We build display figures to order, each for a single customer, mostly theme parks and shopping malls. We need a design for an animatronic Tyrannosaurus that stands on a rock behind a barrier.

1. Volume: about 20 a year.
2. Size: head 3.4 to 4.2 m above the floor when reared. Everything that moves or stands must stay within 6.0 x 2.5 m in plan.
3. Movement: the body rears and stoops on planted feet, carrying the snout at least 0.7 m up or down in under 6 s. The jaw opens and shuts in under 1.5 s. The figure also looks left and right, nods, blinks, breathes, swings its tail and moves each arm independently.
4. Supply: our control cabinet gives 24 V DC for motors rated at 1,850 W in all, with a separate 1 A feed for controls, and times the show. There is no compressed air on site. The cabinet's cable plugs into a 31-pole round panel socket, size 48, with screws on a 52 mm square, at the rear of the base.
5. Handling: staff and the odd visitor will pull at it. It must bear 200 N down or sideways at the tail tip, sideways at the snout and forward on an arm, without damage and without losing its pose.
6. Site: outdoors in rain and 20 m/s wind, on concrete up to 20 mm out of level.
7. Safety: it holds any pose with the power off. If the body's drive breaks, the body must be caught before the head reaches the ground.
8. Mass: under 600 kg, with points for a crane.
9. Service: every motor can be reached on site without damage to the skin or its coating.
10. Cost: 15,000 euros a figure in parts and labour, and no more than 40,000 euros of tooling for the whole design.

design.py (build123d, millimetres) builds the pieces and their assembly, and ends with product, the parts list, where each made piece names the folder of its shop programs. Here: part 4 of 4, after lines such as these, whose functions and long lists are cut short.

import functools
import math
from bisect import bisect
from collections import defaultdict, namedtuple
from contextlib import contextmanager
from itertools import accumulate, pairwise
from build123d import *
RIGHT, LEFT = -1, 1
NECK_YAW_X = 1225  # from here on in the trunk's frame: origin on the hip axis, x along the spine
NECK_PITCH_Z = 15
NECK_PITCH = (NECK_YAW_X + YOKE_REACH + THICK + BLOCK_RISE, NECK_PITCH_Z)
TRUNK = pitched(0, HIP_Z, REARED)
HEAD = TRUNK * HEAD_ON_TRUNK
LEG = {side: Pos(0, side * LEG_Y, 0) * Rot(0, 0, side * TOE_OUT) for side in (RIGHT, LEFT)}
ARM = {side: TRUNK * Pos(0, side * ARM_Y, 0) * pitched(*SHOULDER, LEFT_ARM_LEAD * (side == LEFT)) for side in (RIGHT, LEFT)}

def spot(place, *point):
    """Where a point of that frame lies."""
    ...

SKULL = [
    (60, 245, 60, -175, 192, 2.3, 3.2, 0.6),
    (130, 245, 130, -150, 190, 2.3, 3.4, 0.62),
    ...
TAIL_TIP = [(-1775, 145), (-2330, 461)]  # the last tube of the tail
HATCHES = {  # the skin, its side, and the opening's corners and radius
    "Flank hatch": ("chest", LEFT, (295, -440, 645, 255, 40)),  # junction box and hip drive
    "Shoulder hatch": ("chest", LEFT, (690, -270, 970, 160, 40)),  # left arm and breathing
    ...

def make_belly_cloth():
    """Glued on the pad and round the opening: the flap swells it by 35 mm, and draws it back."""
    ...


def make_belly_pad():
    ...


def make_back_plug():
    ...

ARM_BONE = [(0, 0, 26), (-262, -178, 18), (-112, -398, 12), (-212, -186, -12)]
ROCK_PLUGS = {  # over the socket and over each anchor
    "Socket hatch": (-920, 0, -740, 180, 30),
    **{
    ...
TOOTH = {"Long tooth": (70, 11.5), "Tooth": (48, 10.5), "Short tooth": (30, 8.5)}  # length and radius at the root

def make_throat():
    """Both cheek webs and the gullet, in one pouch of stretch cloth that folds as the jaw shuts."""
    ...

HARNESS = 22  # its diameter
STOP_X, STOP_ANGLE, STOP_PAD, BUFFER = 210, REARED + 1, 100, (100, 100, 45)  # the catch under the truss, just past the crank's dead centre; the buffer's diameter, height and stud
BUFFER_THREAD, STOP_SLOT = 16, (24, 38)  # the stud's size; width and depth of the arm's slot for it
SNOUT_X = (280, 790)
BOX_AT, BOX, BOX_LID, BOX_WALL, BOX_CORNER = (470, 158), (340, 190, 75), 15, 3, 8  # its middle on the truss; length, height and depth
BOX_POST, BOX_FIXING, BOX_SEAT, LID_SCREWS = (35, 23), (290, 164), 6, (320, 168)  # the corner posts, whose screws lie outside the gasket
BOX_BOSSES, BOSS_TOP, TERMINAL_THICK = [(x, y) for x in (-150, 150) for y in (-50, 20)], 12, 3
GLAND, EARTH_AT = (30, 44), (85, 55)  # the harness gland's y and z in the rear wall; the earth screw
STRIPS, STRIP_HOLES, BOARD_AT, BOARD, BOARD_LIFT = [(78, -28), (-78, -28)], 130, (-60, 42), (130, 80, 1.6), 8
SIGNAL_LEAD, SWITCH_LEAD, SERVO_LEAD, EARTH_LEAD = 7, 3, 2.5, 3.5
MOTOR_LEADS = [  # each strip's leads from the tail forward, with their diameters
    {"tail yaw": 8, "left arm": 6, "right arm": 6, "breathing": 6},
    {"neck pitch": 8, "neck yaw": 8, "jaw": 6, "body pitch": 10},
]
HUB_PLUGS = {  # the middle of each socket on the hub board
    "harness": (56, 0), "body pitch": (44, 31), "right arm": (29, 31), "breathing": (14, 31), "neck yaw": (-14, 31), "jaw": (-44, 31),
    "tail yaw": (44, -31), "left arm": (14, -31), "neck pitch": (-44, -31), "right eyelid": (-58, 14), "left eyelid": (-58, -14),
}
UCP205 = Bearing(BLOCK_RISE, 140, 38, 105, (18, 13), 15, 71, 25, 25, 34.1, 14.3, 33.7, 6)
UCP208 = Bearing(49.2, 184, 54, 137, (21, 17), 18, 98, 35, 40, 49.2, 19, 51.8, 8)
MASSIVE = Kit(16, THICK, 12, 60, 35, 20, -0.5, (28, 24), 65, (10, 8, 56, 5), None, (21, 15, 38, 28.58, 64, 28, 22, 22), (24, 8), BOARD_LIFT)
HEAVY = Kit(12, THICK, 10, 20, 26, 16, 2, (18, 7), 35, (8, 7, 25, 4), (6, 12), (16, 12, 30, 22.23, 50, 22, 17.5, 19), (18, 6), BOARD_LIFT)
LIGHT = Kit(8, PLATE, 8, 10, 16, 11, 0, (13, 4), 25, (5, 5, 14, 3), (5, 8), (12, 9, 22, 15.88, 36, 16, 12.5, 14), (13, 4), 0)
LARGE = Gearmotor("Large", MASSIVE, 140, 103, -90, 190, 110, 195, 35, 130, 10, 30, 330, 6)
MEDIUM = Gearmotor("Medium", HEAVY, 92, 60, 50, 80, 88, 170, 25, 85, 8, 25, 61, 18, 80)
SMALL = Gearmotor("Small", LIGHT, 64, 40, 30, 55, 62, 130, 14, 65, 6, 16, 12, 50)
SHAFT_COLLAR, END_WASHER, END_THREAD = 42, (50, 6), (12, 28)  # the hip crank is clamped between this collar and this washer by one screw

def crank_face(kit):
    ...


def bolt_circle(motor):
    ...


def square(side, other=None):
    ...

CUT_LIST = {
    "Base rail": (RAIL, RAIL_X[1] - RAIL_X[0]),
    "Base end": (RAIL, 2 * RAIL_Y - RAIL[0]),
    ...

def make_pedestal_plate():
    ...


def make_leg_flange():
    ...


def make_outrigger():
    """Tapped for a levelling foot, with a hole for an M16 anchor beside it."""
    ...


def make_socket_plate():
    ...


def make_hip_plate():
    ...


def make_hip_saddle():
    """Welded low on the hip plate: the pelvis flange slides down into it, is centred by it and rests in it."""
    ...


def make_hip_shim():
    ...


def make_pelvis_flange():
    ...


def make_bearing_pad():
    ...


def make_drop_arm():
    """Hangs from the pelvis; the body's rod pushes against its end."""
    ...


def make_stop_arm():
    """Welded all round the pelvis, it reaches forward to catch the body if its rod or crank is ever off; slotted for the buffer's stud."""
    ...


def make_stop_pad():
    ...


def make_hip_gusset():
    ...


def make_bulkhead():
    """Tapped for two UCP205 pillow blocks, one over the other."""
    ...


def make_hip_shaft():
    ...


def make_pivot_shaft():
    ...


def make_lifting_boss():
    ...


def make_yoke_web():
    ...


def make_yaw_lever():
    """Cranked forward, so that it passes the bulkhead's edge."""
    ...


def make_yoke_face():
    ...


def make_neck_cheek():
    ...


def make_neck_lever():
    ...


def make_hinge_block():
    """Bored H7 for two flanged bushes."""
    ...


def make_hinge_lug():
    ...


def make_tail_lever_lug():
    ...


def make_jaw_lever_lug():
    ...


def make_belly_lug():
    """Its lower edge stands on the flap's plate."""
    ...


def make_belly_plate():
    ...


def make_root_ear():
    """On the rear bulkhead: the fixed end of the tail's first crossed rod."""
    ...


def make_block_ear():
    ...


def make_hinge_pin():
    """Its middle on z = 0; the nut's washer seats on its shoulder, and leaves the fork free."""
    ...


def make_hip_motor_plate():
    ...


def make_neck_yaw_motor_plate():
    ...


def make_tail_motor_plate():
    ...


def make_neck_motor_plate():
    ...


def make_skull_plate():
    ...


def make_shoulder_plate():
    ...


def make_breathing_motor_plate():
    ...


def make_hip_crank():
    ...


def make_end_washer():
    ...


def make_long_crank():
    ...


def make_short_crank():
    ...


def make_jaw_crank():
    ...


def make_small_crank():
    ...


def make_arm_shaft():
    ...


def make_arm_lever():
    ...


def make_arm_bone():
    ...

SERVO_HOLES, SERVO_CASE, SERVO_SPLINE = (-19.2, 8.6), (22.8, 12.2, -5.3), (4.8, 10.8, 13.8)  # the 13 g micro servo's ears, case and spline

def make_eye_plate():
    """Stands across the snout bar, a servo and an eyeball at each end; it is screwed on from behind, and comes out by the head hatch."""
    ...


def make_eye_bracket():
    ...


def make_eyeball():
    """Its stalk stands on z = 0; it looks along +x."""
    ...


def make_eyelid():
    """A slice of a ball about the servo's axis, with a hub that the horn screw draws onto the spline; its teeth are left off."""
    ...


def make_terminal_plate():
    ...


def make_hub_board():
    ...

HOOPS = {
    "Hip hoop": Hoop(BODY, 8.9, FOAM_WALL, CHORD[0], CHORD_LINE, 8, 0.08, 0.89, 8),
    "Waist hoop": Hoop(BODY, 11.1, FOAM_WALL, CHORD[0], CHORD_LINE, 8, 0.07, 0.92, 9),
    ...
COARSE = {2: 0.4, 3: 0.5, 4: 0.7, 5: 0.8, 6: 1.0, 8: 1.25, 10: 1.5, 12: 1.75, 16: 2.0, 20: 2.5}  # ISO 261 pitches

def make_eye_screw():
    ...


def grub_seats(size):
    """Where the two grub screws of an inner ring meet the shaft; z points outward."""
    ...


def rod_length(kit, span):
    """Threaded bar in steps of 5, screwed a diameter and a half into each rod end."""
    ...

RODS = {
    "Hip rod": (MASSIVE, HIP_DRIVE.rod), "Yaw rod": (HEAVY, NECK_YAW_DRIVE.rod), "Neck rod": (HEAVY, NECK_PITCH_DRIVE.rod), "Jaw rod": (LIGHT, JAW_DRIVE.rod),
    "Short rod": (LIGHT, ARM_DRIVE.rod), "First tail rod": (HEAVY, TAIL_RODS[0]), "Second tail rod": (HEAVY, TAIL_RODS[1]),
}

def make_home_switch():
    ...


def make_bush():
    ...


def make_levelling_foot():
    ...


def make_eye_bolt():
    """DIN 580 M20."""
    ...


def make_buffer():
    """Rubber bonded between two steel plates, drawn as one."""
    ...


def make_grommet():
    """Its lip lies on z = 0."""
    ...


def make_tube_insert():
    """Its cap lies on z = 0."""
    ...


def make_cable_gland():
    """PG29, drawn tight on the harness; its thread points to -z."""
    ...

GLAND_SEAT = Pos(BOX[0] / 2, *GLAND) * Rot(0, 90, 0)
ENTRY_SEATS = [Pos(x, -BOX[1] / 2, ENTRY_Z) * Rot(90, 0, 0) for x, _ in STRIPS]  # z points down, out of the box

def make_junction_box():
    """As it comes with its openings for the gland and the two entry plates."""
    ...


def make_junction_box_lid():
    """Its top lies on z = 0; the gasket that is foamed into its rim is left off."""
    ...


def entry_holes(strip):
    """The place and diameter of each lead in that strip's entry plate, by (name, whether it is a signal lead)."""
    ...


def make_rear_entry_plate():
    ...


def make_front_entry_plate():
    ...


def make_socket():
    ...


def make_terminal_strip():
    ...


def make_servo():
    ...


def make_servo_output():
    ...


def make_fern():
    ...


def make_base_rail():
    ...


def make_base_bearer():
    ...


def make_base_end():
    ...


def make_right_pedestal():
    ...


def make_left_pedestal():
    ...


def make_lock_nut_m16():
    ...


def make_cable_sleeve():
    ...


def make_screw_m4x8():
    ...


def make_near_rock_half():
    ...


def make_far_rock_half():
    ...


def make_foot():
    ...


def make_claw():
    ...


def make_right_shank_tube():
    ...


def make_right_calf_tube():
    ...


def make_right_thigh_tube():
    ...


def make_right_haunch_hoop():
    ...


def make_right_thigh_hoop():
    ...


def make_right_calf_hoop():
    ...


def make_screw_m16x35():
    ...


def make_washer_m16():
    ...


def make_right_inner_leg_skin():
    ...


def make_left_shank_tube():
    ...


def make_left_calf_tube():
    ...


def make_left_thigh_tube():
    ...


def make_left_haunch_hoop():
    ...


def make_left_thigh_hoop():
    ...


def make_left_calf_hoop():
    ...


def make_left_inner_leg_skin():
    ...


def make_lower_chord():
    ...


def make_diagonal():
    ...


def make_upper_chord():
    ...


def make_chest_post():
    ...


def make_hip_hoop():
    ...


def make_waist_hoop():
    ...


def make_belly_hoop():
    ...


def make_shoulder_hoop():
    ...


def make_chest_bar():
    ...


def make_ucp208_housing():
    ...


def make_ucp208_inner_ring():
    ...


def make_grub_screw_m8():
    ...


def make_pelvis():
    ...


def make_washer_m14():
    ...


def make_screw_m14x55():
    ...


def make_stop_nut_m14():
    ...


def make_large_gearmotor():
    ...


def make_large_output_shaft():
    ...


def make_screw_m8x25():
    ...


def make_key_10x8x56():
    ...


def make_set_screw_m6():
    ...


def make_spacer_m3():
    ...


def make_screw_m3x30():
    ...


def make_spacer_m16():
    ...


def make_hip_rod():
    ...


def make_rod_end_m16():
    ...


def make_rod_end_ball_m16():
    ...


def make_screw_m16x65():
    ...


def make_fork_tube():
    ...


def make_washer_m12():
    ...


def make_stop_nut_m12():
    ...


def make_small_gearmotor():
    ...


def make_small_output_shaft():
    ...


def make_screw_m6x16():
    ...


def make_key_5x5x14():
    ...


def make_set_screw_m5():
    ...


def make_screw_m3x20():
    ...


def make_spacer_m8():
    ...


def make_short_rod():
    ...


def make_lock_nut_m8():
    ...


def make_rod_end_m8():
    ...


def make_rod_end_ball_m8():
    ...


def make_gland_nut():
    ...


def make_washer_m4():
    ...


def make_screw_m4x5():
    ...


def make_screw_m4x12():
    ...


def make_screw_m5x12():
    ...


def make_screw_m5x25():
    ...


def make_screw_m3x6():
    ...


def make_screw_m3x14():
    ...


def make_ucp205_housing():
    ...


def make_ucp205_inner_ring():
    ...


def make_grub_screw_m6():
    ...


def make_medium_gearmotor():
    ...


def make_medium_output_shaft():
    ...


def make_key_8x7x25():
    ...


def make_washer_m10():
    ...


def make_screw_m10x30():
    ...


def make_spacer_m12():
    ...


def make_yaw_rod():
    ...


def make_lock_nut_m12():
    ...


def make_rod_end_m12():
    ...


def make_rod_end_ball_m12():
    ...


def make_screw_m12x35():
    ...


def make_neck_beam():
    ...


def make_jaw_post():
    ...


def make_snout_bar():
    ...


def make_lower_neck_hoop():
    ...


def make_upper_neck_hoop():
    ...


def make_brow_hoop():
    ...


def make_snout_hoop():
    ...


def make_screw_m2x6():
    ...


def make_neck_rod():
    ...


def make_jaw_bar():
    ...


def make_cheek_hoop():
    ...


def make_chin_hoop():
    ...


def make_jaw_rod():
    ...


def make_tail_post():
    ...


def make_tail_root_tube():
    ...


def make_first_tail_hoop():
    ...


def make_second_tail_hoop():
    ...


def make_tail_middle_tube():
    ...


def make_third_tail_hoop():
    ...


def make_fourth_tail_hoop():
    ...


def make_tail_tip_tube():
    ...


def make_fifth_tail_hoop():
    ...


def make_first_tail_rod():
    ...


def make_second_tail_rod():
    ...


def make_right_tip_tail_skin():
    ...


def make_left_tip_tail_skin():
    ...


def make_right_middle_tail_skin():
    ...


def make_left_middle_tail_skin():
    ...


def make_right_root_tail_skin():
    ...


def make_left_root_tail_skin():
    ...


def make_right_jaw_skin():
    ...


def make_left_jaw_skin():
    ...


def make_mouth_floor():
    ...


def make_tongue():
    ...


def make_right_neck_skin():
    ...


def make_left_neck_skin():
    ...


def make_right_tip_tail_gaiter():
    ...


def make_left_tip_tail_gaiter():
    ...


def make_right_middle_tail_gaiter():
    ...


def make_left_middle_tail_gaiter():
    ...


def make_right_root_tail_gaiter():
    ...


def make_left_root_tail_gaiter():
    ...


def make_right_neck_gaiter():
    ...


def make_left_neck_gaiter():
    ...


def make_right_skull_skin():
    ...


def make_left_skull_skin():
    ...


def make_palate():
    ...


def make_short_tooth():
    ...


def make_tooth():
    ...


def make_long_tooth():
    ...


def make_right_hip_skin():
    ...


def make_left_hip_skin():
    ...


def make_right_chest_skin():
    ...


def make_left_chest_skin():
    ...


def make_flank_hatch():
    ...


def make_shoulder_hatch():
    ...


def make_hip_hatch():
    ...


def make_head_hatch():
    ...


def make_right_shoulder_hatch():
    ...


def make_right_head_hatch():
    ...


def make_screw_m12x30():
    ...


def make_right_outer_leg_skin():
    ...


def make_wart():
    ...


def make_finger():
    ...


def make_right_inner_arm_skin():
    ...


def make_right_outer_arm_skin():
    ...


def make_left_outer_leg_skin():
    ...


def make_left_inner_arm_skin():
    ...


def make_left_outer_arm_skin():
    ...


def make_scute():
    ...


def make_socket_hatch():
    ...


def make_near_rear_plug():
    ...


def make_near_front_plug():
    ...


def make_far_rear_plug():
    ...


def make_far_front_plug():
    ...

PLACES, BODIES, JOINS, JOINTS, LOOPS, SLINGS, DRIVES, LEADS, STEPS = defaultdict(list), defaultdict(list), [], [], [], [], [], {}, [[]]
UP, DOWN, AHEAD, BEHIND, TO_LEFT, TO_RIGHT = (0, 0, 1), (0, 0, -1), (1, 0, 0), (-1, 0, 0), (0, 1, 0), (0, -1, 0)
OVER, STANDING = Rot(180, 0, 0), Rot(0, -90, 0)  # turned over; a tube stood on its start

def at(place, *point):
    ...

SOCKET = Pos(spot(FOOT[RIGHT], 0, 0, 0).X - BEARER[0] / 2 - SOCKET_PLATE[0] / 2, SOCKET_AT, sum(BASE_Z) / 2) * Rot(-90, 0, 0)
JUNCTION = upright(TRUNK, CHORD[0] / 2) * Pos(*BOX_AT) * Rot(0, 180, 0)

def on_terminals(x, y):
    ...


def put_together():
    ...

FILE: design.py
# The control cabinet is left out. Behind its mains fuse and 30 mA residual-current device it holds the 24 V 125 A supply,
# the sequencer with its sound player and the infrared sensor's input,
# one fused H-bridge a motor, and the latching stop button, whose contactor cuts all bridges. One 31-core harness joins it to the junction box:
#   body pitch, 500 W, 26 A (42 A peak): 50 A bridge, two poles a lead, front terminal strip, 2 x 4 mm2
#   neck yaw, neck pitch and tail, 250 W, 13 A (21 A peak): 25 A bridges, terminal strips, 2 x 2.5 mm2
#   jaw, two arms and breathing, 150 W, 8 A (13 A peak): 15 A bridges, terminal strips, 2 x 1 mm2
#   24 V 1 A for the hub board: eight home switches, each to an input of the sequencer, and 5 V 2 A for the two eyelid servos, each on a pulse output
#   earth, to its own screw on the terminal plate
# The worms hold every pose, so there are no brakes; the cranks limit the travel, so the home switches are the only feedback,
# and the sequencer times each move from them. Each show starts by homing, as a limiter may have slipped.
# Every lead leaves the box downward and drips off outside it. The harness's single cores, from the gland to the strips,
# and the ties that hold each lead to the frame are left off
HARNESS_WAY = [
    ("base", Pos(), [(-841, -205, 101), (-834, -258, 135), (-797, -285, 180), (-740, -291, 241)]),
    ("base", LEG[RIGHT], [(-731, 6, 306), (-735, 0, 430), (-720, 0, 650), (-711, 0, 740), (-658, 0, 832), (-585, 0, 884), (-255, 0, 1106), (-182, 0, 1158), (-120, 0, 1250), (-99, 0, 1337), (-8, 0, 1765), (4, -8, 1850), (24, 34, 1923)]),
    ("trunk", TRUNK, [(94, -184, 77), (140, -72, 149), (158, 10, 172), (198, 58, 186), (245, 73, 188), (265, 74, 188)]),
]
# Each lead's points from under the junction box, in the trunk's frame.
MOTOR_WAYS = {
    "tail yaw": [(335, 62, 5), (250, 100, 15), (150, 135, 130), (60, 155, 184)],
    "left arm": [(400, 68, -5), (560, 130, -60), (700, 172, -165), (770, 180, -200)],
    "right arm": [(425, 60, -5), (600, 62, -45), (690, 45, -60), (715, -50, -95), (725, -150, -215), (770, -180, -260)],
    "breathing": [(450, 56, 5), (640, 56, -20), (750, 52, -60), (785, 46, -105)],
    "neck pitch": [(520, 66, 10), (570, 100, -5), (665, 85, 45), (722, 66, 170), (820, 58, 232)],
    "neck yaw": [(548, 56, 10), (600, 54, -8), (670, 50, -2), (705, -10, 5), (690, -85, 50), (650, -140, 130), (690, -151, 180)],
    "jaw": [(572, 56, 20), (610, 58, 12), (664, 56, 50), (720, 50, 170), (820, 42, 232)],
    "body pitch": [(602, 58, 0), (670, 52, -28), (712, -20, -20), (675, -90, -5), (600, -112, -10)],
}
SWITCH_WAYS = {
    "tail yaw": [(475, 90, 15), (300, 130, 40), (100, 190, 60), (-100, 210, 55), (-190, 212, 52)],
    "body pitch": [(505, 70, -20), (485, 60, -150)],
    "left arm": [(550, 85, -10), (690, 82, -110), (790, 92, -270), (870, 92, -325), (930, 94, -335)],
    "right arm": [(560, 76, -5), (690, 55, -70), (725, -50, -110), (790, -92, -200), (860, -92, -310), (930, -94, -335)],
    "breathing": [(570, 76, 5), (700, 55, -40), (760, -10, -60), (840, -42, -130), (852, -44, -255)],
    "neck yaw": [(580, 76, 12), (690, 55, -5), (740, -50, 10), (850, -190, 35), (910, -215, 48)],
}
NECK_SIGNALS = [(615, 76, 22), (665, 66, 50), (722, 58, 170), (820, 50, 238)]  # the other two switches and both servos
YOKE_WAYS = {  # down the yoke to the neck's gearmotor and its switch
    "motor": [(1258, 82, 100), (1250, 84, -30), (1190, 98, -85), (1130, 90, -88), (1098, 68, -118), (1116, 48, -146)],
    "switch": [(1258, 100, 100), (1262, 100, -70), (1330, 96, -130), (1405, 66, -165), (1436, 5, -190), (1440, -42, -200)],
}
# The neck's leads cross the yaw axis over its shaft and the pitch axis beside its shaft, so that turning and nodding only bend them.
NECK_RISE = [(1030, 58, 246), (1120, 18, 270), (1182, 2, 276), (NECK_YAW_X - 5, 0, 250)]
NECK_LOOP = [(NECK_YAW_X + 10, 0, 204), (1252, 46, 172), (1275, 125, 120), (1292, 148, 42), (NECK_PITCH[0], 150, NECK_PITCH_Z)]
NECK_WAY = [(-480, 135, 128), (-390, 62, 128), (-250, 48, 128), (-70, 48, 126)]  # in the head's frame
HEAD_WAYS = {"jaw": [(-5, 5, 164), (48, -36, 146), (90, -44, 100)], "left eyelid": [(180, 66, 150), (305, 70, 125)], "right eyelid": [(170, 50, 165), (270, -5, 168), (316, -72, 145)]}


def cable(diameter, finish, start, stretches, end):
    """From one frame to another, leaving each along its x; between them it runs through (body, frame, points)."""
    straight = min(4 * diameter, 20)
    stretches = [(start[0], start[1], [(0, 0, 0), (straight, 0, 0)]), *stretches, (end[0], end[1], [(straight, 0, 0), (0, 0, 0)])]
    points = [(body, spot(frame, *point)) for body, frame, points in stretches for point in points]
    runs = [b - a for (_, a), (_, b) in pairwise(points)]
    ways = [way.normalized() for way in (runs[0], runs[0], *(a / a.dot(a) + b / b.dot(b) for a, b in pairwise(runs[1:-1])), runs[-1], runs[-1])]
    return {"d": diameter, "finish": finish, "through": [[body, [round(v, 1) for v in point], [round(v, 3) for v in way]] for (body, point), way in zip(points, ways)]}


def through_neck(lane, to="head", on_yoke=()):
    """From the upper chord to the yoke or to the jaw's post, so far to the left of the middle."""
    beyond = [("yoke", TRUNK, NECK_LOOP), ("head", HEAD, NECK_WAY)] if to == "head" else [("yoke", TRUNK, [*NECK_LOOP[:2], *on_yoke])]
    return [(body, frame * Pos(0, lane, 0), points) for body, frame, points in (("trunk", TRUNK, NECK_RISE), *beyond)]


def out_of_box(strip, x, y):
    return "trunk", JUNCTION * ENTRY_SEATS[strip], [(x, y, z) for z in (-8, 6, 18)]


def signal_lead(name, finish, stretches, end):
    """From its plug over the front strip to the entry plate, and on."""
    x, y, diameter = entry_holes(1)[name, True]
    along, up = HUB_PLUGS[name]
    over = ("trunk", on_terminals(*BOARD_AT), [(along, up - 18, 44 + up / 9)])
    return cable(diameter, finish, hub_plug(name), [over, out_of_box(1, x, y), *stretches], end)


def hub_plug(name):
    return "trunk", on_terminals(*BOARD_AT) * Pos(*HUB_PLUGS[name], BOARD_LIFT + BOARD[2]) * STANDING


def cables():
    split = JUNCTION * GLAND_SEAT * Pos(0, 0, -14) * Rot(0, 90, 0)
    leads = [
        cable(HARNESS, "black rubber", ("base", SOCKET * Pos(0, 0, -18) * Rot(0, 90, 0)), HARNESS_WAY, ("trunk", split * Rot(0, 0, 180))),
        cable(SIGNAL_LEAD, "grey plastic", ("trunk", split), [("trunk", TRUNK, [(410, 98, 194), (448, 105, 199)])], hub_plug("harness")),
        cable(EARTH_LEAD, "#9bc400 plastic", ("trunk", split * Pos(0, 0, -6)), [], ("trunk", on_terminals(*EARTH_AT) * Pos(3.5, 0, 2.6))),
    ]
    for strip, names in enumerate(MOTOR_LEADS):
        for name in names:
            (body, motor, switch), (x, y, diameter) = LEADS[name], entry_holes(strip)[name, False]
            terminal = on_terminals(*STRIPS[strip]) * Pos(x, -11.5, 8) * Rot(0, 0, -90)
            to_motor, to_switch = [("trunk", TRUNK, MOTOR_WAYS[name])], [("trunk", TRUNK, SWITCH_WAYS.get(name, NECK_SIGNALS))]
            if body == "yoke":
                to_motor += through_neck(13, body, YOKE_WAYS["motor"])
                to_switch += through_neck(-13, body, YOKE_WAYS["switch"])
            elif body == "head":
                to_motor += through_neck(5)
                to_switch += [*through_neck(-1), (body, HEAD, HEAD_WAYS[name])]
            leads.append(cable(diameter, "black rubber", ("trunk", terminal), [out_of_box(strip, x, y), *to_motor], (body, motor)))
            leads.append(signal_lead(name, "grey plastic", to_switch, (body, switch)))
    for name, lane in (("right eyelid", -9), ("left eyelid", -5)):
        stretches = [("trunk", TRUNK * Pos(0, -lane, 0), NECK_SIGNALS), *through_neck(lane), ("head", HEAD, HEAD_WAYS[name])]
        leads.append(signal_lead(name, "orange plastic", stretches, LEADS[name][:2]))
    return leads


if __name__ == "__main__":
    put_together()
    assembly = Compound(children=[
        *[place * piece for piece in [make_base_rail()] for place in PLACES["Base rail"]],  # Base rail
        *[place * piece for piece in [make_base_bearer()] for place in PLACES["Base bearer"]],  # Base bearer
        *[place * piece for piece in [make_base_end()] for place in PLACES["Base end"]],  # Base end
        *[place * piece for piece in [make_right_pedestal()] for place in PLACES["Right pedestal"]],  # Right pedestal
        *[place * piece for piece in [make_pedestal_plate()] for place in PLACES["Pedestal plate"]],  # Pedestal plate
        *[place * piece for piece in [make_outrigger()] for place in PLACES["Outrigger"]],  # Outrigger
        *[place * piece for piece in [make_left_pedestal()] for place in PLACES["Left pedestal"]],  # Left pedestal
        *[place * piece for piece in [make_socket_plate()] for place in PLACES["Socket plate"]],  # Socket plate
        *[place * piece for piece in [make_levelling_foot()] for place in PLACES["Levelling foot"]],  # Levelling foot
        *[place * piece for piece in [make_lock_nut_m16()] for place in PLACES["Lock nut M16"]],  # Lock nut M16
        *[place * piece for piece in [make_grommet()] for place in PLACES["Grommet"]],  # Grommet
        *[place * piece for piece in [make_cable_sleeve()] for place in PLACES["Cable sleeve"]],  # Cable sleeve
        *[place * piece for piece in [make_socket()] for place in PLACES["Socket"]],  # Socket
        *[place * piece for piece in [make_screw_m4x8()] for place in PLACES["Screw M4x8"]],  # Screw M4x8
        *[place * piece for piece in [make_near_rock_half()] for place in PLACES["Near rock half"]],  # Near rock half
        *[place * piece for piece in [make_far_rock_half()] for place in PLACES["Far rock half"]],  # Far rock half
        *[place * piece for piece in [make_foot()] for place in PLACES["Foot"]],  # Foot
        *[place * piece for piece in [make_claw()] for place in PLACES["Claw"]],  # Claw
        *[place * piece for piece in [make_leg_flange()] for place in PLACES["Leg flange"]],  # Leg flange
        *[place * piece for piece in [make_right_shank_tube()] for place in PLACES["Right shank tube"]],  # Right shank tube
        *[place * piece for piece in [make_right_calf_tube()] for place in PLACES["Right calf tube"]],  # Right calf tube
        *[place * piece for piece in [make_right_thigh_tube()] for place in PLACES["Right thigh tube"]],  # Right thigh tube
        *[place * piece for piece in [make_hip_plate()] for place in PLACES["Hip plate"]],  # Hip plate
        *[place * piece for piece in [make_hip_saddle()] for place in PLACES["Hip saddle"]],  # Hip saddle
        *[place * piece for piece in [make_hip_shim()] for place in PLACES["Hip shim"]],  # Hip shim
        *[place * piece for piece in [make_right_haunch_hoop()] for place in PLACES["Right haunch hoop"]],  # Right haunch hoop
        *[place * piece for piece in [make_right_thigh_hoop()] for place in PLACES["Right thigh hoop"]],  # Right thigh hoop
        *[place * piece for piece in [make_right_calf_hoop()] for place in PLACES["Right calf hoop"]],  # Right calf hoop
        *[place * piece for piece in [make_tube_insert()] for place in PLACES["Tube insert"]],  # Tube insert
        *[place * piece for piece in [make_washer_m16()] for place in PLACES["Washer M16"]],  # Washer M16
        *[place * piece for piece in [make_screw_m16x35()] for place in PLACES["Screw M16x35"]],  # Screw M16x35
        *[place * piece for piece in [make_right_inner_leg_skin()] for place in PLACES["Right inner leg skin"]],  # Right inner leg skin
        *[place * piece for piece in [make_left_shank_tube()] for place in PLACES["Left shank tube"]],  # Left shank tube
        *[place * piece for piece in [make_left_calf_tube()] for place in PLACES["Left calf tube"]],  # Left calf tube
        *[place * piece for piece in [make_left_thigh_tube()] for place in PLACES["Left thigh tube"]],  # Left thigh tube
        *[place * piece for piece in [make_left_haunch_hoop()] for place in PLACES["Left haunch hoop"]],  # Left haunch hoop
        *[place * piece for piece in [make_left_thigh_hoop()] for place in PLACES["Left thigh hoop"]],  # Left thigh hoop
        *[place * piece for piece in [make_left_calf_hoop()] for place in PLACES["Left calf hoop"]],  # Left calf hoop
        *[place * piece for piece in [make_left_inner_leg_skin()] for place in PLACES["Left inner leg skin"]],  # Left inner leg skin
        *[place * piece for piece in [make_lower_chord()] for place in PLACES["Lower chord"]],  # Lower chord
        *[place * piece for piece in [make_diagonal()] for place in PLACES["Diagonal"]],  # Diagonal
        *[place * piece for piece in [make_upper_chord()] for place in PLACES["Upper chord"]],  # Upper chord
        *[place * piece for piece in [make_bulkhead()] for place in PLACES["Bulkhead"]],  # Bulkhead
        *[place * piece for piece in [make_root_ear()] for place in PLACES["Root ear"]],  # Root ear
        *[place * piece for piece in [make_hip_gusset()] for place in PLACES["Hip gusset"]],  # Hip gusset
        *[place * piece for piece in [make_hip_shaft()] for place in PLACES["Hip shaft"]],  # Hip shaft
        *[place * piece for piece in [make_lifting_boss()] for place in PLACES["Lifting boss"]],  # Lifting boss
        *[place * piece for piece in [make_hip_motor_plate()] for place in PLACES["Hip motor plate"]],  # Hip motor plate
        *[place * piece for piece in [make_neck_yaw_motor_plate()] for place in PLACES["Neck yaw motor plate"]],  # Neck yaw motor plate
        *[place * piece for piece in [make_tail_motor_plate()] for place in PLACES["Tail motor plate"]],  # Tail motor plate
        *[place * piece for piece in [make_chest_post()] for place in PLACES["Chest post"]],  # Chest post
        *[place * piece for piece in [make_hinge_block()] for place in PLACES["Hinge block"]],  # Hinge block
        *[place * piece for piece in [make_breathing_motor_plate()] for place in PLACES["Breathing motor plate"]],  # Breathing motor plate
        *[place * piece for piece in [make_hip_hoop()] for place in PLACES["Hip hoop"]],  # Hip hoop
        *[place * piece for piece in [make_waist_hoop()] for place in PLACES["Waist hoop"]],  # Waist hoop
        *[place * piece for piece in [make_belly_hoop()] for place in PLACES["Belly hoop"]],  # Belly hoop
        *[place * piece for piece in [make_shoulder_hoop()] for place in PLACES["Shoulder hoop"]],  # Shoulder hoop
        *[place * piece for piece in [make_chest_bar()] for place in PLACES["Chest bar"]],  # Chest bar
        *[place * piece for piece in [make_shoulder_plate()] for place in PLACES["Shoulder plate"]],  # Shoulder plate
        *[place * piece for piece in [make_bush()] for place in PLACES["Bush"]],  # Bush
        *[place * piece for piece in [make_eye_bolt()] for place in PLACES["Eye bolt"]],  # Eye bolt
        *[place * piece for piece in [make_ucp208_housing()] for place in PLACES["UCP208 housing"]],  # UCP208 housing
        *[place * piece for piece in [make_ucp208_inner_ring()] for place in PLACES["UCP208 inner ring"]],  # UCP208 inner ring
        *[place * piece for piece in [make_grub_screw_m8()] for place in PLACES["Grub screw M8"]],  # Grub screw M8
        *[place * piece for piece in [make_pelvis()] for place in PLACES["Pelvis"]],  # Pelvis
        *[place * piece for piece in [make_drop_arm()] for place in PLACES["Drop arm"]],  # Drop arm
        *[place * piece for piece in [make_stop_arm()] for place in PLACES["Stop arm"]],  # Stop arm
        *[place * piece for piece in [make_stop_pad()] for place in PLACES["Stop pad"]],  # Stop pad
        *[place * piece for piece in [make_buffer()] for place in PLACES["Buffer"]],  # Buffer
        *[place * piece for piece in [make_bearing_pad()] for place in PLACES["Bearing pad"]],  # Bearing pad
        *[place * piece for piece in [make_pelvis_flange()] for place in PLACES["Pelvis flange"]],  # Pelvis flange
        *[place * piece for piece in [make_washer_m14()] for place in PLACES["Washer M14"]],  # Washer M14
        *[place * piece for piece in [make_screw_m14x55()] for place in PLACES["Screw M14x55"]],  # Screw M14x55
        *[place * piece for piece in [make_stop_nut_m14()] for place in PLACES["Stop nut M14"]],  # Stop nut M14
        *[place * piece for piece in [make_large_gearmotor()] for place in PLACES["Large gearmotor"]],  # Large gearmotor
        *[place * piece for piece in [make_large_output_shaft()] for place in PLACES["Large output shaft"]],  # Large output shaft
        *[place * piece for piece in [make_screw_m8x25()] for place in PLACES["Screw M8x25"]],  # Screw M8x25
        *[place * piece for piece in [make_key_10x8x56()] for place in PLACES["Key 10x8x56"]],  # Key 10x8x56
        *[place * piece for piece in [make_hip_crank()] for place in PLACES["Hip crank"]],  # Hip crank
        *[place * piece for piece in [make_end_washer()] for place in PLACES["End washer"]],  # End washer
        *[place * piece for piece in [make_set_screw_m6()] for place in PLACES["Set screw M6"]],  # Set screw M6
        *[place * piece for piece in [make_spacer_m3()] for place in PLACES["Spacer M3"]],  # Spacer M3
        *[place * piece for piece in [make_home_switch()] for place in PLACES["Home switch"]],  # Home switch
        *[place * piece for piece in [make_screw_m3x30()] for place in PLACES["Screw M3x30"]],  # Screw M3x30
        *[place * piece for piece in [make_spacer_m16()] for place in PLACES["Spacer M16"]],  # Spacer M16
        *[place * piece for piece in [make_hip_rod()] for place in PLACES["Hip rod"]],  # Hip rod
        *[place * piece for piece in [make_rod_end_m16()] for place in PLACES["Rod end M16"]],  # Rod end M16
        *[place * piece for piece in [make_rod_end_ball_m16()] for place in PLACES["Rod end ball M16"]],  # Rod end ball M16
        *[place * piece for piece in [make_screw_m16x65()] for place in PLACES["Screw M16x65"]],  # Screw M16x65
        *[place * piece for piece in [make_fork_tube()] for place in PLACES["Fork tube"]],  # Fork tube
        *[place * piece for piece in [make_belly_lug()] for place in PLACES["Belly lug"]],  # Belly lug
        *[place * piece for piece in [make_belly_plate()] for place in PLACES["Belly plate"]],  # Belly plate
        *[place * piece for piece in [make_hinge_pin()] for place in PLACES["Hinge pin"]],  # Hinge pin
        *[place * piece for piece in [make_washer_m12()] for place in PLACES["Washer M12"]],  # Washer M12
        *[place * piece for piece in [make_stop_nut_m12()] for place in PLACES["Stop nut M12"]],  # Stop nut M12
        *[place * piece for piece in [make_small_gearmotor()] for place in PLACES["Small gearmotor"]],  # Small gearmotor
        *[place * piece for piece in [make_small_output_shaft()] for place in PLACES["Small output shaft"]],  # Small output shaft
        *[place * piece for piece in [make_screw_m6x16()] for place in PLACES["Screw M6x16"]],  # Screw M6x16
        *[place * piece for piece in [make_key_5x5x14()] for place in PLACES["Key 5x5x14"]],  # Key 5x5x14
        *[place * piece for piece in [make_small_crank()] for place in PLACES["Small crank"]],  # Small crank
        *[place * piece for piece in [make_set_screw_m5()] for place in PLACES["Set screw M5"]],  # Set screw M5
        *[place * piece for piece in [make_screw_m3x20()] for place in PLACES["Screw M3x20"]],  # Screw M3x20
        *[place * piece for piece in [make_spacer_m8()] for place in PLACES["Spacer M8"]],  # Spacer M8
        *[place * piece for piece in [make_short_rod()] for place in PLACES["Short rod"]],  # Short rod
        *[place * piece for piece in [make_lock_nut_m8()] for place in PLACES["Lock nut M8"]],  # Lock nut M8
        *[place * piece for piece in [make_rod_end_m8()] for place in PLACES["Rod end M8"]],  # Rod end M8
        *[place * piece for piece in [make_rod_end_ball_m8()] for place in PLACES["Rod end ball M8"]],  # Rod end ball M8
        *[place * piece for piece in [make_arm_shaft()] for place in PLACES["Arm shaft"]],  # Arm shaft
        *[place * piece for piece in [make_arm_lever()] for place in PLACES["Arm lever"]],  # Arm lever
        *[place * piece for piece in [make_junction_box()] for place in PLACES["Junction box"]],  # Junction box
        *[place * piece for piece in [make_screw_m5x12()] for place in PLACES["Screw M5x12"]],  # Screw M5x12
        *[place * piece for piece in [make_rear_entry_plate()] for place in PLACES["Rear entry plate"]],  # Rear entry plate
        *[place * piece for piece in [make_front_entry_plate()] for place in PLACES["Front entry plate"]],  # Front entry plate
        *[place * piece for piece in [make_cable_gland()] for place in PLACES["Cable gland"]],  # Cable gland
        *[place * piece for piece in [make_gland_nut()] for place in PLACES["Gland nut"]],  # Gland nut
        *[place * piece for piece in [make_terminal_plate()] for place in PLACES["Terminal plate"]],  # Terminal plate
        *[place * piece for piece in [make_screw_m4x12()] for place in PLACES["Screw M4x12"]],  # Screw M4x12
        *[place * piece for piece in [make_washer_m4()] for place in PLACES["Washer M4"]],  # Washer M4
        *[place * piece for piece in [make_screw_m4x5()] for place in PLACES["Screw M4x5"]],  # Screw M4x5
        *[place * piece for piece in [make_terminal_strip()] for place in PLACES["Terminal strip"]],  # Terminal strip
        *[place * piece for piece in [make_screw_m3x6()] for place in PLACES["Screw M3x6"]],  # Screw M3x6
        *[place * piece for piece in [make_hub_board()] for place in PLACES["Hub board"]],  # Hub board
        *[place * piece for piece in [make_screw_m3x14()] for place in PLACES["Screw M3x14"]],  # Screw M3x14
        *[place * piece for piece in [make_junction_box_lid()] for place in PLACES["Junction box lid"]],  # Junction box lid
        *[place * piece for piece in [make_screw_m5x25()] for place in PLACES["Screw M5x25"]],  # Screw M5x25
        *[place * piece for piece in [make_pivot_shaft()] for place in PLACES["Pivot shaft"]],  # Pivot shaft
        *[place * piece for piece in [make_yaw_lever()] for place in PLACES["Yaw lever"]],  # Yaw lever
        *[place * piece for piece in [make_yoke_web()] for place in PLACES["Yoke web"]],  # Yoke web
        *[place * piece for piece in [make_yoke_face()] for place in PLACES["Yoke face"]],  # Yoke face
        *[place * piece for piece in [make_neck_motor_plate()] for place in PLACES["Neck motor plate"]],  # Neck motor plate
        *[place * piece for piece in [make_ucp205_housing()] for place in PLACES["UCP205 housing"]],  # UCP205 housing
        *[place * piece for piece in [make_ucp205_inner_ring()] for place in PLACES["UCP205 inner ring"]],  # UCP205 inner ring
        *[place * piece for piece in [make_grub_screw_m6()] for place in PLACES["Grub screw M6"]],  # Grub screw M6
        *[place * piece for piece in [make_medium_gearmotor()] for place in PLACES["Medium gearmotor"]],  # Medium gearmotor
        *[place * piece for piece in [make_medium_output_shaft()] for place in PLACES["Medium output shaft"]],  # Medium output shaft
        *[place * piece for piece in [make_key_8x7x25()] for place in PLACES["Key 8x7x25"]],  # Key 8x7x25
        *[place * piece for piece in [make_short_crank()] for place in PLACES["Short crank"]],  # Short crank
        *[place * piece for piece in [make_washer_m10()] for place in PLACES["Washer M10"]],  # Washer M10
        *[place * piece for piece in [make_screw_m10x30()] for place in PLACES["Screw M10x30"]],  # Screw M10x30
        *[place * piece for piece in [make_long_crank()] for place in PLACES["Long crank"]],  # Long crank
        *[place * piece for piece in [make_spacer_m12()] for place in PLACES["Spacer M12"]],  # Spacer M12
        *[place * piece for piece in [make_yaw_rod()] for place in PLACES["Yaw rod"]],  # Yaw rod
        *[place * piece for piece in [make_lock_nut_m12()] for place in PLACES["Lock nut M12"]],  # Lock nut M12
        *[place * piece for piece in [make_rod_end_m12()] for place in PLACES["Rod end M12"]],  # Rod end M12
        *[place * piece for piece in [make_rod_end_ball_m12()] for place in PLACES["Rod end ball M12"]],  # Rod end ball M12
        *[place * piece for piece in [make_screw_m12x35()] for place in PLACES["Screw M12x35"]],  # Screw M12x35
        *[place * piece for piece in [make_neck_beam()] for place in PLACES["Neck beam"]],  # Neck beam
        *[place * piece for piece in [make_neck_cheek()] for place in PLACES["Neck cheek"]],  # Neck cheek
        *[place * piece for piece in [make_neck_lever()] for place in PLACES["Neck lever"]],  # Neck lever
        *[place * piece for piece in [make_jaw_post()] for place in PLACES["Jaw post"]],  # Jaw post
        *[place * piece for piece in [make_skull_plate()] for place in PLACES["Skull plate"]],  # Skull plate
        *[place * piece for piece in [make_snout_bar()] for place in PLACES["Snout bar"]],  # Snout bar
        *[place * piece for piece in [make_eye_bracket()] for place in PLACES["Eye bracket"]],  # Eye bracket
        *[place * piece for piece in [make_eye_plate()] for place in PLACES["Eye plate"]],  # Eye plate
        *[place * piece for piece in [make_lower_neck_hoop()] for place in PLACES["Lower neck hoop"]],  # Lower neck hoop
        *[place * piece for piece in [make_upper_neck_hoop()] for place in PLACES["Upper neck hoop"]],  # Upper neck hoop
        *[place * piece for piece in [make_brow_hoop()] for place in PLACES["Brow hoop"]],  # Brow hoop
        *[place * piece for piece in [make_snout_hoop()] for place in PLACES["Snout hoop"]],  # Snout hoop
        *[place * piece for piece in [make_servo()] for place in PLACES["Servo"]],  # Servo
        *[place * piece for piece in [make_servo_output()] for place in PLACES["Servo output"]],  # Servo output
        *[place * piece for piece in [make_screw_m2x6()] for place in PLACES["Screw M2x6"]],  # Screw M2x6
        *[place * piece for piece in [make_eyelid()] for place in PLACES["Eyelid"]],  # Eyelid
        *[place * piece for piece in [make_eyeball()] for place in PLACES["Eyeball"]],  # Eyeball
        *[place * piece for piece in [make_eye_screw()] for place in PLACES["Eye screw"]],  # Eye screw
        *[place * piece for piece in [make_neck_rod()] for place in PLACES["Neck rod"]],  # Neck rod
        *[place * piece for piece in [make_jaw_lever_lug()] for place in PLACES["Jaw lever lug"]],  # Jaw lever lug
        *[place * piece for piece in [make_hinge_lug()] for place in PLACES["Hinge lug"]],  # Hinge lug
        *[place * piece for piece in [make_jaw_bar()] for place in PLACES["Jaw bar"]],  # Jaw bar
        *[place * piece for piece in [make_cheek_hoop()] for place in PLACES["Cheek hoop"]],  # Cheek hoop
        *[place * piece for piece in [make_chin_hoop()] for place in PLACES["Chin hoop"]],  # Chin hoop
        *[place * piece for piece in [make_jaw_crank()] for place in PLACES["Jaw crank"]],  # Jaw crank
        *[place * piece for piece in [make_jaw_rod()] for place in PLACES["Jaw rod"]],  # Jaw rod
        *[place * piece for piece in [make_tail_post()] for place in PLACES["Tail post"]],  # Tail post
        *[place * piece for piece in [make_tail_root_tube()] for place in PLACES["Tail root tube"]],  # Tail root tube
        *[place * piece for piece in [make_block_ear()] for place in PLACES["Block ear"]],  # Block ear
        *[place * piece for piece in [make_first_tail_hoop()] for place in PLACES["First tail hoop"]],  # First tail hoop
        *[place * piece for piece in [make_second_tail_hoop()] for place in PLACES["Second tail hoop"]],  # Second tail hoop
        *[place * piece for piece in [make_tail_lever_lug()] for place in PLACES["Tail lever lug"]],  # Tail lever lug
        *[place * piece for piece in [make_tail_middle_tube()] for place in PLACES["Tail middle tube"]],  # Tail middle tube
        *[place * piece for piece in [make_third_tail_hoop()] for place in PLACES["Third tail hoop"]],  # Third tail hoop
        *[place * piece for piece in [make_fourth_tail_hoop()] for place in PLACES["Fourth tail hoop"]],  # Fourth tail hoop
        *[place * piece for piece in [make_tail_tip_tube()] for place in PLACES["Tail tip tube"]],  # Tail tip tube
        *[place * piece for piece in [make_fifth_tail_hoop()] for place in PLACES["Fifth tail hoop"]],  # Fifth tail hoop
        *[place * piece for piece in [make_first_tail_rod()] for place in PLACES["First tail rod"]],  # First tail rod
        *[place * piece for piece in [make_second_tail_rod()] for place in PLACES["Second tail rod"]],  # Second tail rod
        *[place * piece for piece in [make_right_tip_tail_skin()] for place in PLACES["Right tip tail skin"]],  # Right tip tail skin
        *[place * piece for piece in [make_left_tip_tail_skin()] for place in PLACES["Left tip tail skin"]],  # Left tip tail skin
        *[place * piece for piece in [make_right_middle_tail_skin()] for place in PLACES["Right middle tail skin"]],  # Right middle tail skin
        *[place * piece for piece in [make_left_middle_tail_skin()] for place in PLACES["Left middle tail skin"]],  # Left middle tail skin
        *[place * piece for piece in [make_right_root_tail_skin()] for place in PLACES["Right root tail skin"]],  # Right root tail skin
        *[place * piece for piece in [make_left_root_tail_skin()] for place in PLACES["Left root tail skin"]],  # Left root tail skin
        *[place * piece for piece in [make_right_jaw_skin()] for place in PLACES["Right jaw skin"]],  # Right jaw skin
        *[place * piece for piece in [make_left_jaw_skin()] for place in PLACES["Left jaw skin"]],  # Left jaw skin
        *[place * piece for piece in [make_mouth_floor()] for place in PLACES["Mouth floor"]],  # Mouth floor
        *[place * piece for piece in [make_tongue()] for place in PLACES["Tongue"]],  # Tongue
        *[place * piece for piece in [make_right_neck_skin()] for place in PLACES["Right neck skin"]],  # Right neck skin
        *[place * piece for piece in [make_left_neck_skin()] for place in PLACES["Left neck skin"]],  # Left neck skin
        *[place * piece for piece in [make_right_skull_skin()] for place in PLACES["Right skull skin"]],  # Right skull skin
        *[place * piece for piece in [make_left_skull_skin()] for place in PLACES["Left skull skin"]],  # Left skull skin
        *[place * piece for piece in [make_palate()] for place in PLACES["Palate"]],  # Palate

        *[place * piece for piece in [make_throat()] for place in PLACES["Throat"]],  # Throat
        *[place * piece for piece in [make_right_tip_tail_gaiter()] for place in PLACES["Right tip tail gaiter"]],  # Right tip tail gaiter
        *[place * piece for piece in [make_left_tip_tail_gaiter()] for place in PLACES["Left tip tail gaiter"]],  # Left tip tail gaiter
        *[place * piece for piece in [make_right_middle_tail_gaiter()] for place in PLACES["Right middle tail gaiter"]],  # Right middle tail gaiter
        *[place * piece for piece in [make_left_middle_tail_gaiter()] for place in PLACES["Left middle tail gaiter"]],  # Left middle tail gaiter
        *[place * piece for piece in [make_right_root_tail_gaiter()] for place in PLACES["Right root tail gaiter"]],  # Right root tail gaiter
        *[place * piece for piece in [make_left_root_tail_gaiter()] for place in PLACES["Left root tail gaiter"]],  # Left root tail gaiter
        *[place * piece for piece in [make_right_neck_gaiter()] for place in PLACES["Right neck gaiter"]],  # Right neck gaiter
        *[place * piece for piece in [make_left_neck_gaiter()] for place in PLACES["Left neck gaiter"]],  # Left neck gaiter
        *[place * piece for piece in [make_belly_pad()] for place in PLACES["Belly pad"]],  # Belly pad
        *[place * piece for piece in [make_belly_cloth()] for place in PLACES["Belly cloth"]],  # Belly cloth
        *[place * piece for piece in [make_short_tooth()] for place in PLACES["Short tooth"]],  # Short tooth
        *[place * piece for piece in [make_tooth()] for place in PLACES["Tooth"]],  # Tooth
        *[place * piece for piece in [make_long_tooth()] for place in PLACES["Long tooth"]],  # Long tooth
        *[place * piece for piece in [make_right_hip_skin()] for place in PLACES["Right hip skin"]],  # Right hip skin
        *[place * piece for piece in [make_left_hip_skin()] for place in PLACES["Left hip skin"]],  # Left hip skin
        *[place * piece for piece in [make_right_chest_skin()] for place in PLACES["Right chest skin"]],  # Right chest skin
        *[place * piece for piece in [make_left_chest_skin()] for place in PLACES["Left chest skin"]],  # Left chest skin
        *[place * piece for piece in [make_flank_hatch()] for place in PLACES["Flank hatch"]],  # Flank hatch
        *[place * piece for piece in [make_shoulder_hatch()] for place in PLACES["Shoulder hatch"]],  # Shoulder hatch
        *[place * piece for piece in [make_hip_hatch()] for place in PLACES["Hip hatch"]],  # Hip hatch
        *[place * piece for piece in [make_head_hatch()] for place in PLACES["Head hatch"]],  # Head hatch
        *[place * piece for piece in [make_right_shoulder_hatch()] for place in PLACES["Right shoulder hatch"]],  # Right shoulder hatch
        *[place * piece for piece in [make_right_head_hatch()] for place in PLACES["Right head hatch"]],  # Right head hatch
        *[place * piece for piece in [make_screw_m12x30()] for place in PLACES["Screw M12x30"]],  # Screw M12x30
        *[place * piece for piece in [make_right_outer_leg_skin()] for place in PLACES["Right outer leg skin"]],  # Right outer leg skin
        *[place * piece for piece in [make_wart()] for place in PLACES["Wart"]],  # Wart
        *[place * piece for piece in [make_finger()] for place in PLACES["Finger"]],  # Finger
        *[place * piece for piece in [make_arm_bone()] for place in PLACES["Arm bone"]],  # Arm bone
        *[place * piece for piece in [make_right_inner_arm_skin()] for place in PLACES["Right inner arm skin"]],  # Right inner arm skin
        *[place * piece for piece in [make_right_outer_arm_skin()] for place in PLACES["Right outer arm skin"]],  # Right outer arm skin
        *[place * piece for piece in [make_left_outer_leg_skin()] for place in PLACES["Left outer leg skin"]],  # Left outer leg skin
        *[place * piece for piece in [make_left_inner_arm_skin()] for place in PLACES["Left inner arm skin"]],  # Left inner arm skin
        *[place * piece for piece in [make_left_outer_arm_skin()] for place in PLACES["Left outer arm skin"]],  # Left outer arm skin
        *[place * piece for piece in [make_scute()] for place in PLACES["Scute"]],  # Scute
        *[place * piece for piece in [make_back_plug()] for place in PLACES["Back plug"]],  # Back plug
        *[place * piece for piece in [make_socket_hatch()] for place in PLACES["Socket hatch"]],  # Socket hatch
        *[place * piece for piece in [make_near_rear_plug()] for place in PLACES["Near rear plug"]],  # Near rear plug
        *[place * piece for piece in [make_near_front_plug()] for place in PLACES["Near front plug"]],  # Near front plug
        *[place * piece for piece in [make_far_rear_plug()] for place in PLACES["Far rear plug"]],  # Far rear plug
        *[place * piece for piece in [make_far_front_plug()] for place in PLACES["Far front plug"]],  # Far front plug
        *[place * piece for piece in [make_fern()] for place in PLACES["Fern"]],  # Fern
    ])

    def made(names, material, finish):
        return {name: {"folder": name.lower().replace(" ", "_"), "material": material, "finish": finish} for name in names}

    def bought(name, material, finish, grams, *threads):
        return {"bought": name, "material": material, "finish": finish, "grams": grams, **({"threads": list(threads)} if threads else {})}

    def thread(size, pitch, start, end, male=False):
        return {"male": male, "d": size, "pitch": pitch, "from": list(start), "to": list(end)}

    pieces = {
        **made([*CUT_LIST, *HOOPS, "Belly plate", "Socket plate", "Lifting boss", "Hinge block"], "mild steel S235", "dark grey paint"),
        **made(["Pedestal plate", "Leg flange", "Outrigger", "Hip plate", "Hip saddle", "Pelvis flange", "Bearing pad", "Drop arm", "Stop arm", "Stop pad", "Hip gusset", "Bulkhead"], "structural steel S355", "dark grey paint"),
        **made(["Root ear", "Block ear", "Yoke web", "Yaw lever", "Yoke face", "Neck cheek", "Neck lever", "Skull plate", "Eye bracket", "Shoulder plate"], "structural steel S355", "dark grey paint"),
        **made([name for name in PLACES if name.endswith(("motor plate", " lug"))] + ["Hip shaft", "Pivot shaft"], "structural steel S355", "dark grey paint"),
        **made([name for name in PLACES if name.endswith("crank")] + ["Arm lever", "Arm bone"], "structural steel S355", "zinc steel"),
        **made(["Hip shim", "End washer", "Terminal plate", "Eye plate"], "mild steel S235", "zinc steel"),
        **made(["Hinge pin", "Arm shaft", "First tail rod", "Second tail rod", "Spacer M16", "Spacer M12", "Spacer M8"], "steel C45", "zinc steel"),
        **made([name for name in PLACES if name.endswith("skin")] + [*HATCHES, "Back plug", "Foot", "Scute", "Wart"], "foam", "#8f7f2a plastic"),
        **made([name for name in PLACES if name.endswith("gaiter")] + ["Belly cloth"], "fabric", "#8f7f2a plastic"),
        **made(["Belly pad"], "foam", "#8f7f2a plastic"),
        **made(["Palate", "Mouth floor", "Tongue"], "foam", "#e0788a plastic"),
        **made(["Throat"], "fabric", "#e0788a plastic"),
        **made(["Near rock half", "Far rock half", *ROCK_PLUGS], "foam", "#7f9c1c plastic"),
        **made(TOOTH, "resin", "#f3eddc plastic"),
        **made(["Claw", "Finger"], "resin", "#5a5340 plastic"),
        **made(["Eyelid"], "resin", "#2c3128 plastic"),
        **made(["Eyeball"], "resin", "#9a2412 plastic"),
        **made(["Hub board"], "FR4", "green plastic"),
        **{name: {"bought": "ISO4762 " + name.split()[1]} for name in PLACES if name.startswith("Screw")},
        **{name: {"bought": "ISO7089 " + name.split()[1]} for name in PLACES if name.startswith("Washer")},
        **{name: {"bought": "ISO4035 " + name.split()[2]} for name in PLACES if name.startswith("Lock nut")},
        **{name: {"bought": f"ROD M{kit.pin}x{rod_length(kit, span)}"} for name, (kit, span) in RODS.items() if "tail" not in name},
        **{name: {"bought": "ISO7040 " + name.split()[2]} for name in PLACES if name.startswith("Stop nut")},
        "Set screw M6": {"bought": "ISO4026 M6x12"},
        "Set screw M5": {"bought": "ISO4026 M5x8"},
        "Grub screw M6": {"bought": "ISO4026 M6x6"},
        "Grub screw M8": {"bought": "ISO4026 M8x8"},
        "Eye screw": {"bought": "TAPPING 2.9x9.5"},
        "Key 10x8x56": bought("parallel key DIN6885 AB 10 x 8 x 56, steel C45", "steel C45", "bright steel", 34),
        "Key 8x7x25": bought("parallel key DIN6885 A 8 x 7 x 25, steel C45", "steel C45", "bright steel", 10),
        "Key 5x5x14": bought("parallel key DIN6885 A 5 x 5 x 14, steel C45", "steel C45", "bright steel", 2.5),
        "Bush": bought("flanged sintered bush 20 x 24 x 16, flange 28 x 2", "sintered bronze", "bronze", 17),
        "Eye bolt": bought("eye bolt DIN580 M20, 1200 kg, 860 kg at 45 degrees, steel C15E, zinc-plated", "forged steel C15E", "zinc steel", 419, thread(20, 2.5, (0, 0, -30), (0, 0, 0), True)),
        "Buffer": bought("rubber stop buffer 100 x 100 with steel top plate, 70 Shore A, stud M16 x 45, 600 N/mm", "rubber", "black rubber", 1400, thread(BUFFER_THREAD, COARSE[BUFFER_THREAD], (0, 0, 0), (0, 0, -BUFFER[2]), True)),
        "Levelling foot": bought("machine levelling foot, stud M16 x 80, pad 80, for 800 kg", "zinc steel", "zinc steel", 218, thread(16, 2, (0, 0, 35), (0, 0, 115), True)),
        "Grommet": bought("open EPDM rubber grommet for a 50 mm hole", "rubber", "black rubber", 8),
        "Cable sleeve": bought("EPDM rubber cable sleeve 50 x 45", "rubber", "black rubber", 28),
        "Tube insert": bought("rubber end insert for square tube 80 x 80, with cable hole", "rubber", "black rubber", 60),
        "Cable gland": bought("cable gland PG29, cable 18 to 25 mm, nylon, IP68", "pa6", "light grey plastic", 46.7, thread(37, 1.588, (0, 0, 0), (0, 0, -10), True)),
        "Junction box": bought(
            "die-cast aluminium enclosure 340 x 190 x 90, IP66, base", "aluminium", "light grey paint", 1900,
            *(thread(4, 0.7, (x, y, BOSS_TOP), (x, y, 2)) for x, y in BOX_BOSSES), *(thread(5, 0.8, (x, y, BOX[2]), (x, y, BOX[2] - 14)) for x, y in square(*LID_SCREWS)),
        ),
        "Junction box lid": bought("lid with foamed-in gasket for enclosure 340 x 190, IP66", "aluminium", "light grey paint", 700),
        "Rear entry plate": bought("membrane cable entry plate for a 112 x 36 opening, 4 cables, EPDM rubber, IP65", "rubber", "light grey rubber", 55),
        "Front entry plate": bought("membrane cable entry plate for a 112 x 36 opening, 14 cables, EPDM rubber, IP65", "rubber", "light grey rubber", 55),
        "Gland nut": bought("lock nut PG29, nylon", "pa6", "light grey plastic", 6.4, thread(37, 1.588, (0, 0, 0), (0, 0, 7))),
        "Spacer M3": bought("aluminium round spacer M3 x 8, plain, outside 6", "aluminium", "plain aluminium", 0.44),
        "Terminal strip": bought("screw terminal strip 12-way for 10 mm2, 57 A", "pa6", "white plastic", 98),
        "Socket": bought("circular panel socket size 48, 31 poles, 25 A, IP67, keyed, with lock ring thread", "zinc", "nickel", 260),
        "Home switch": bought("inductive proximity switch 17 x 17, 5 mm, NPN, 24 V, IP67", "pbt", "orange plastic", 25),
        "Servo": bought("hobby servo micro 13 g, metal gears, waterproof IP67, 0.18 N m", "pa6, glass-filled", "black plastic", 12.7),
        "Servo output": bought("hobby servo micro 13 g, metal gears, waterproof IP67, 0.18 N m", "brass", "brass", 0.64, thread(2, 0.4, (0, 0, SERVO_SPLINE[2]), (0, 0, SERVO_SPLINE[2] - 4.6))),
        "Fern": bought("artificial fern bush, 250 mm, UV-proof polyethylene on a wire stem", "HDPE", "#6fae1e plastic", 90),
    }
    for size, name, grams in (
        (LARGE, "worm gear motor 24 V DC 500 W, size 090 with spur stage, 500:1, 6 rpm, 330 N m, self-locking, IP65, shaft 35", (20500, 1700)),
        (MEDIUM, "worm gear motor 24 V DC 250 W, size 050, 80:1, 18 rpm, 61 N m, self-locking, torque limiter set to 80 N m, IP65, shaft 25", (6600, 440)),
        (SMALL, "worm gear motor 24 V DC 150 W, size 030, 60:1, 50 rpm, 12 N m, self-locking, IP65, shaft 14", (2500, 100)),
    ):
        holes = [thread(size.screw, COARSE[size.screw], (x, y, 0), (x, y, -2 * size.screw)) for x, y in bolt_circle(size)]
        pieces[f"{size.name} gearmotor"] = bought(name, "aluminium", "#3f6fb0 paint", grams[0], *holes)
        end = crank_face(size.kit) + size.kit.proud
        centre = [] if size.kit.set_screw else [thread(END_THREAD[0], COARSE[END_THREAD[0]], (0, 0, end), (0, 0, end - END_THREAD[1]))]
        pieces[f"{size.name} output shaft"] = bought(name, "steel C45", "bright steel", grams[1], *centre)
    for size, bearing, name, grams in (("UCP205", UCP205, "shaft 25, 36.5 high, bolts 105 apart", (715, 86)), ("UCP208", UCP208, "shaft 40, 49.2 high, bolts 137 apart", (1721, 279))):
        holes = [thread(bearing.grub, COARSE[bearing.grub], at(seat), at(seat, 0, 0, (bearing.rim - bearing.bore) / 2)) for seat in grub_seats(bearing)]
        pieces[f"{size} housing"] = bought(f"sealed pillow block bearing {size} with grub screws, {name}", "cast iron", "green paint", grams[0])
        pieces[f"{size} inner ring"] = bought(f"sealed pillow block bearing {size} with grub screws, {name}", "bearing steel 100Cr6", "bright steel", grams[1], *holes)
    for kit, rating, grams in ((MASSIVE, 32, (165, 55)), (HEAVY, 19, (81, 26)), (LIGHT, 10, (32.7, 10.3))):
        name, (reach, depth) = f"rod end ISO 12240-4 K, female M{kit.pin}, lined, {rating} kN", kit.rod_end[4:6]
        pieces[f"Rod end M{kit.pin}"] = bought(name, "zinc steel", "zinc steel", grams[0], thread(kit.pin, COARSE[kit.pin], (reach, 0, 0), (reach - depth, 0, 0)))
        pieces[f"Rod end ball M{kit.pin}"] = bought(name, "bearing steel", "chrome", grams[1])

    product = {
        "name": "Animatronic Tyrannosaurus on a rock",
        "yearly": 20,
        "pieces": pieces,
        "bodies": dict(BODIES),
        "joins": JOINS,
        "joints": JOINTS,
        "loops": LOOPS,
        "slings": SLINGS,  # each cloth is counted with its first link, but is glued to both, and stretches or folds
        "drives": DRIVES,
        "tools": [{"on": "Snout bar-1", "at": at(HEAD, SKULL[-1][0], 0, SKULL[-1][1]), "payload_kg": 0}],  # the snout, which carries nothing
        "cables": cables(),
        "order": STEPS[0],
        "show": [
            {"move": {"body pitch": 7, "neck yaw": -18, "neck pitch": 20, "jaw": 64, "tail yaw": 14, "right arm": -8, "left arm": -14, "breathing": 8}, "seconds": 1.75},
            {"move": {"body pitch": 16, "neck yaw": 18, "neck pitch": 8, "jaw": 20, "tail yaw": -14, "right eyelid": 80, "left eyelid": 80, "right arm": 15, "breathing": 0}, "seconds": 1.75},
            {"move": {"body pitch": 7, "neck yaw": 6, "neck pitch": 16, "jaw": 62, "tail yaw": 12, "right eyelid": 0, "left eyelid": 0, "right arm": -5, "left arm": 8, "breathing": 8}, "seconds": 1.75},
            {"move": {"body pitch": 0, "neck yaw": 0, "neck pitch": 0, "jaw": 0, "tail yaw": 0, "right arm": 0, "left arm": 0, "breathing": 0}, "seconds": 1.75},
        ],
        # The figure stands behind a barrier, and outdoors on four M16 anchors. Tail, neck and arms bear a hand's pull of 200 N;
        # the jaw's gearbox bears about 50 N at the chin. Sideways the tail's limiter slips at about 100 N at the tip or 20 m/s of wind,
        # and the neck's at about 200 N, until the crank lies at a dead centre, where the pull no longer turns the worm wheel.
        "spec": {
            "grams": 480000, "volts": 24, "watts": 1850,
            "loads": [
                {"on": "Tail tip tube-1", "newtons": 200, "way": list(DOWN), "at": at(TRUNK, TAIL_TIP[1][0], 0, TAIL_TIP[1][1])},
                {"on": "Tail tip tube-1", "newtons": 200, "way": list(TO_LEFT), "at": at(TRUNK, TAIL_TIP[1][0], 0, TAIL_TIP[1][1])},
                {"on": "Snout bar-1", "newtons": 200, "way": list(TO_LEFT), "at": at(HEAD, SNOUT_X[1], 0, 0)},
                {"on": "Arm bone-1", "newtons": 200, "way": list(AHEAD), "at": at(ARM[RIGHT], ARM_BONE[2][0], 0, ARM_BONE[2][1])},
            ],
        },
    }
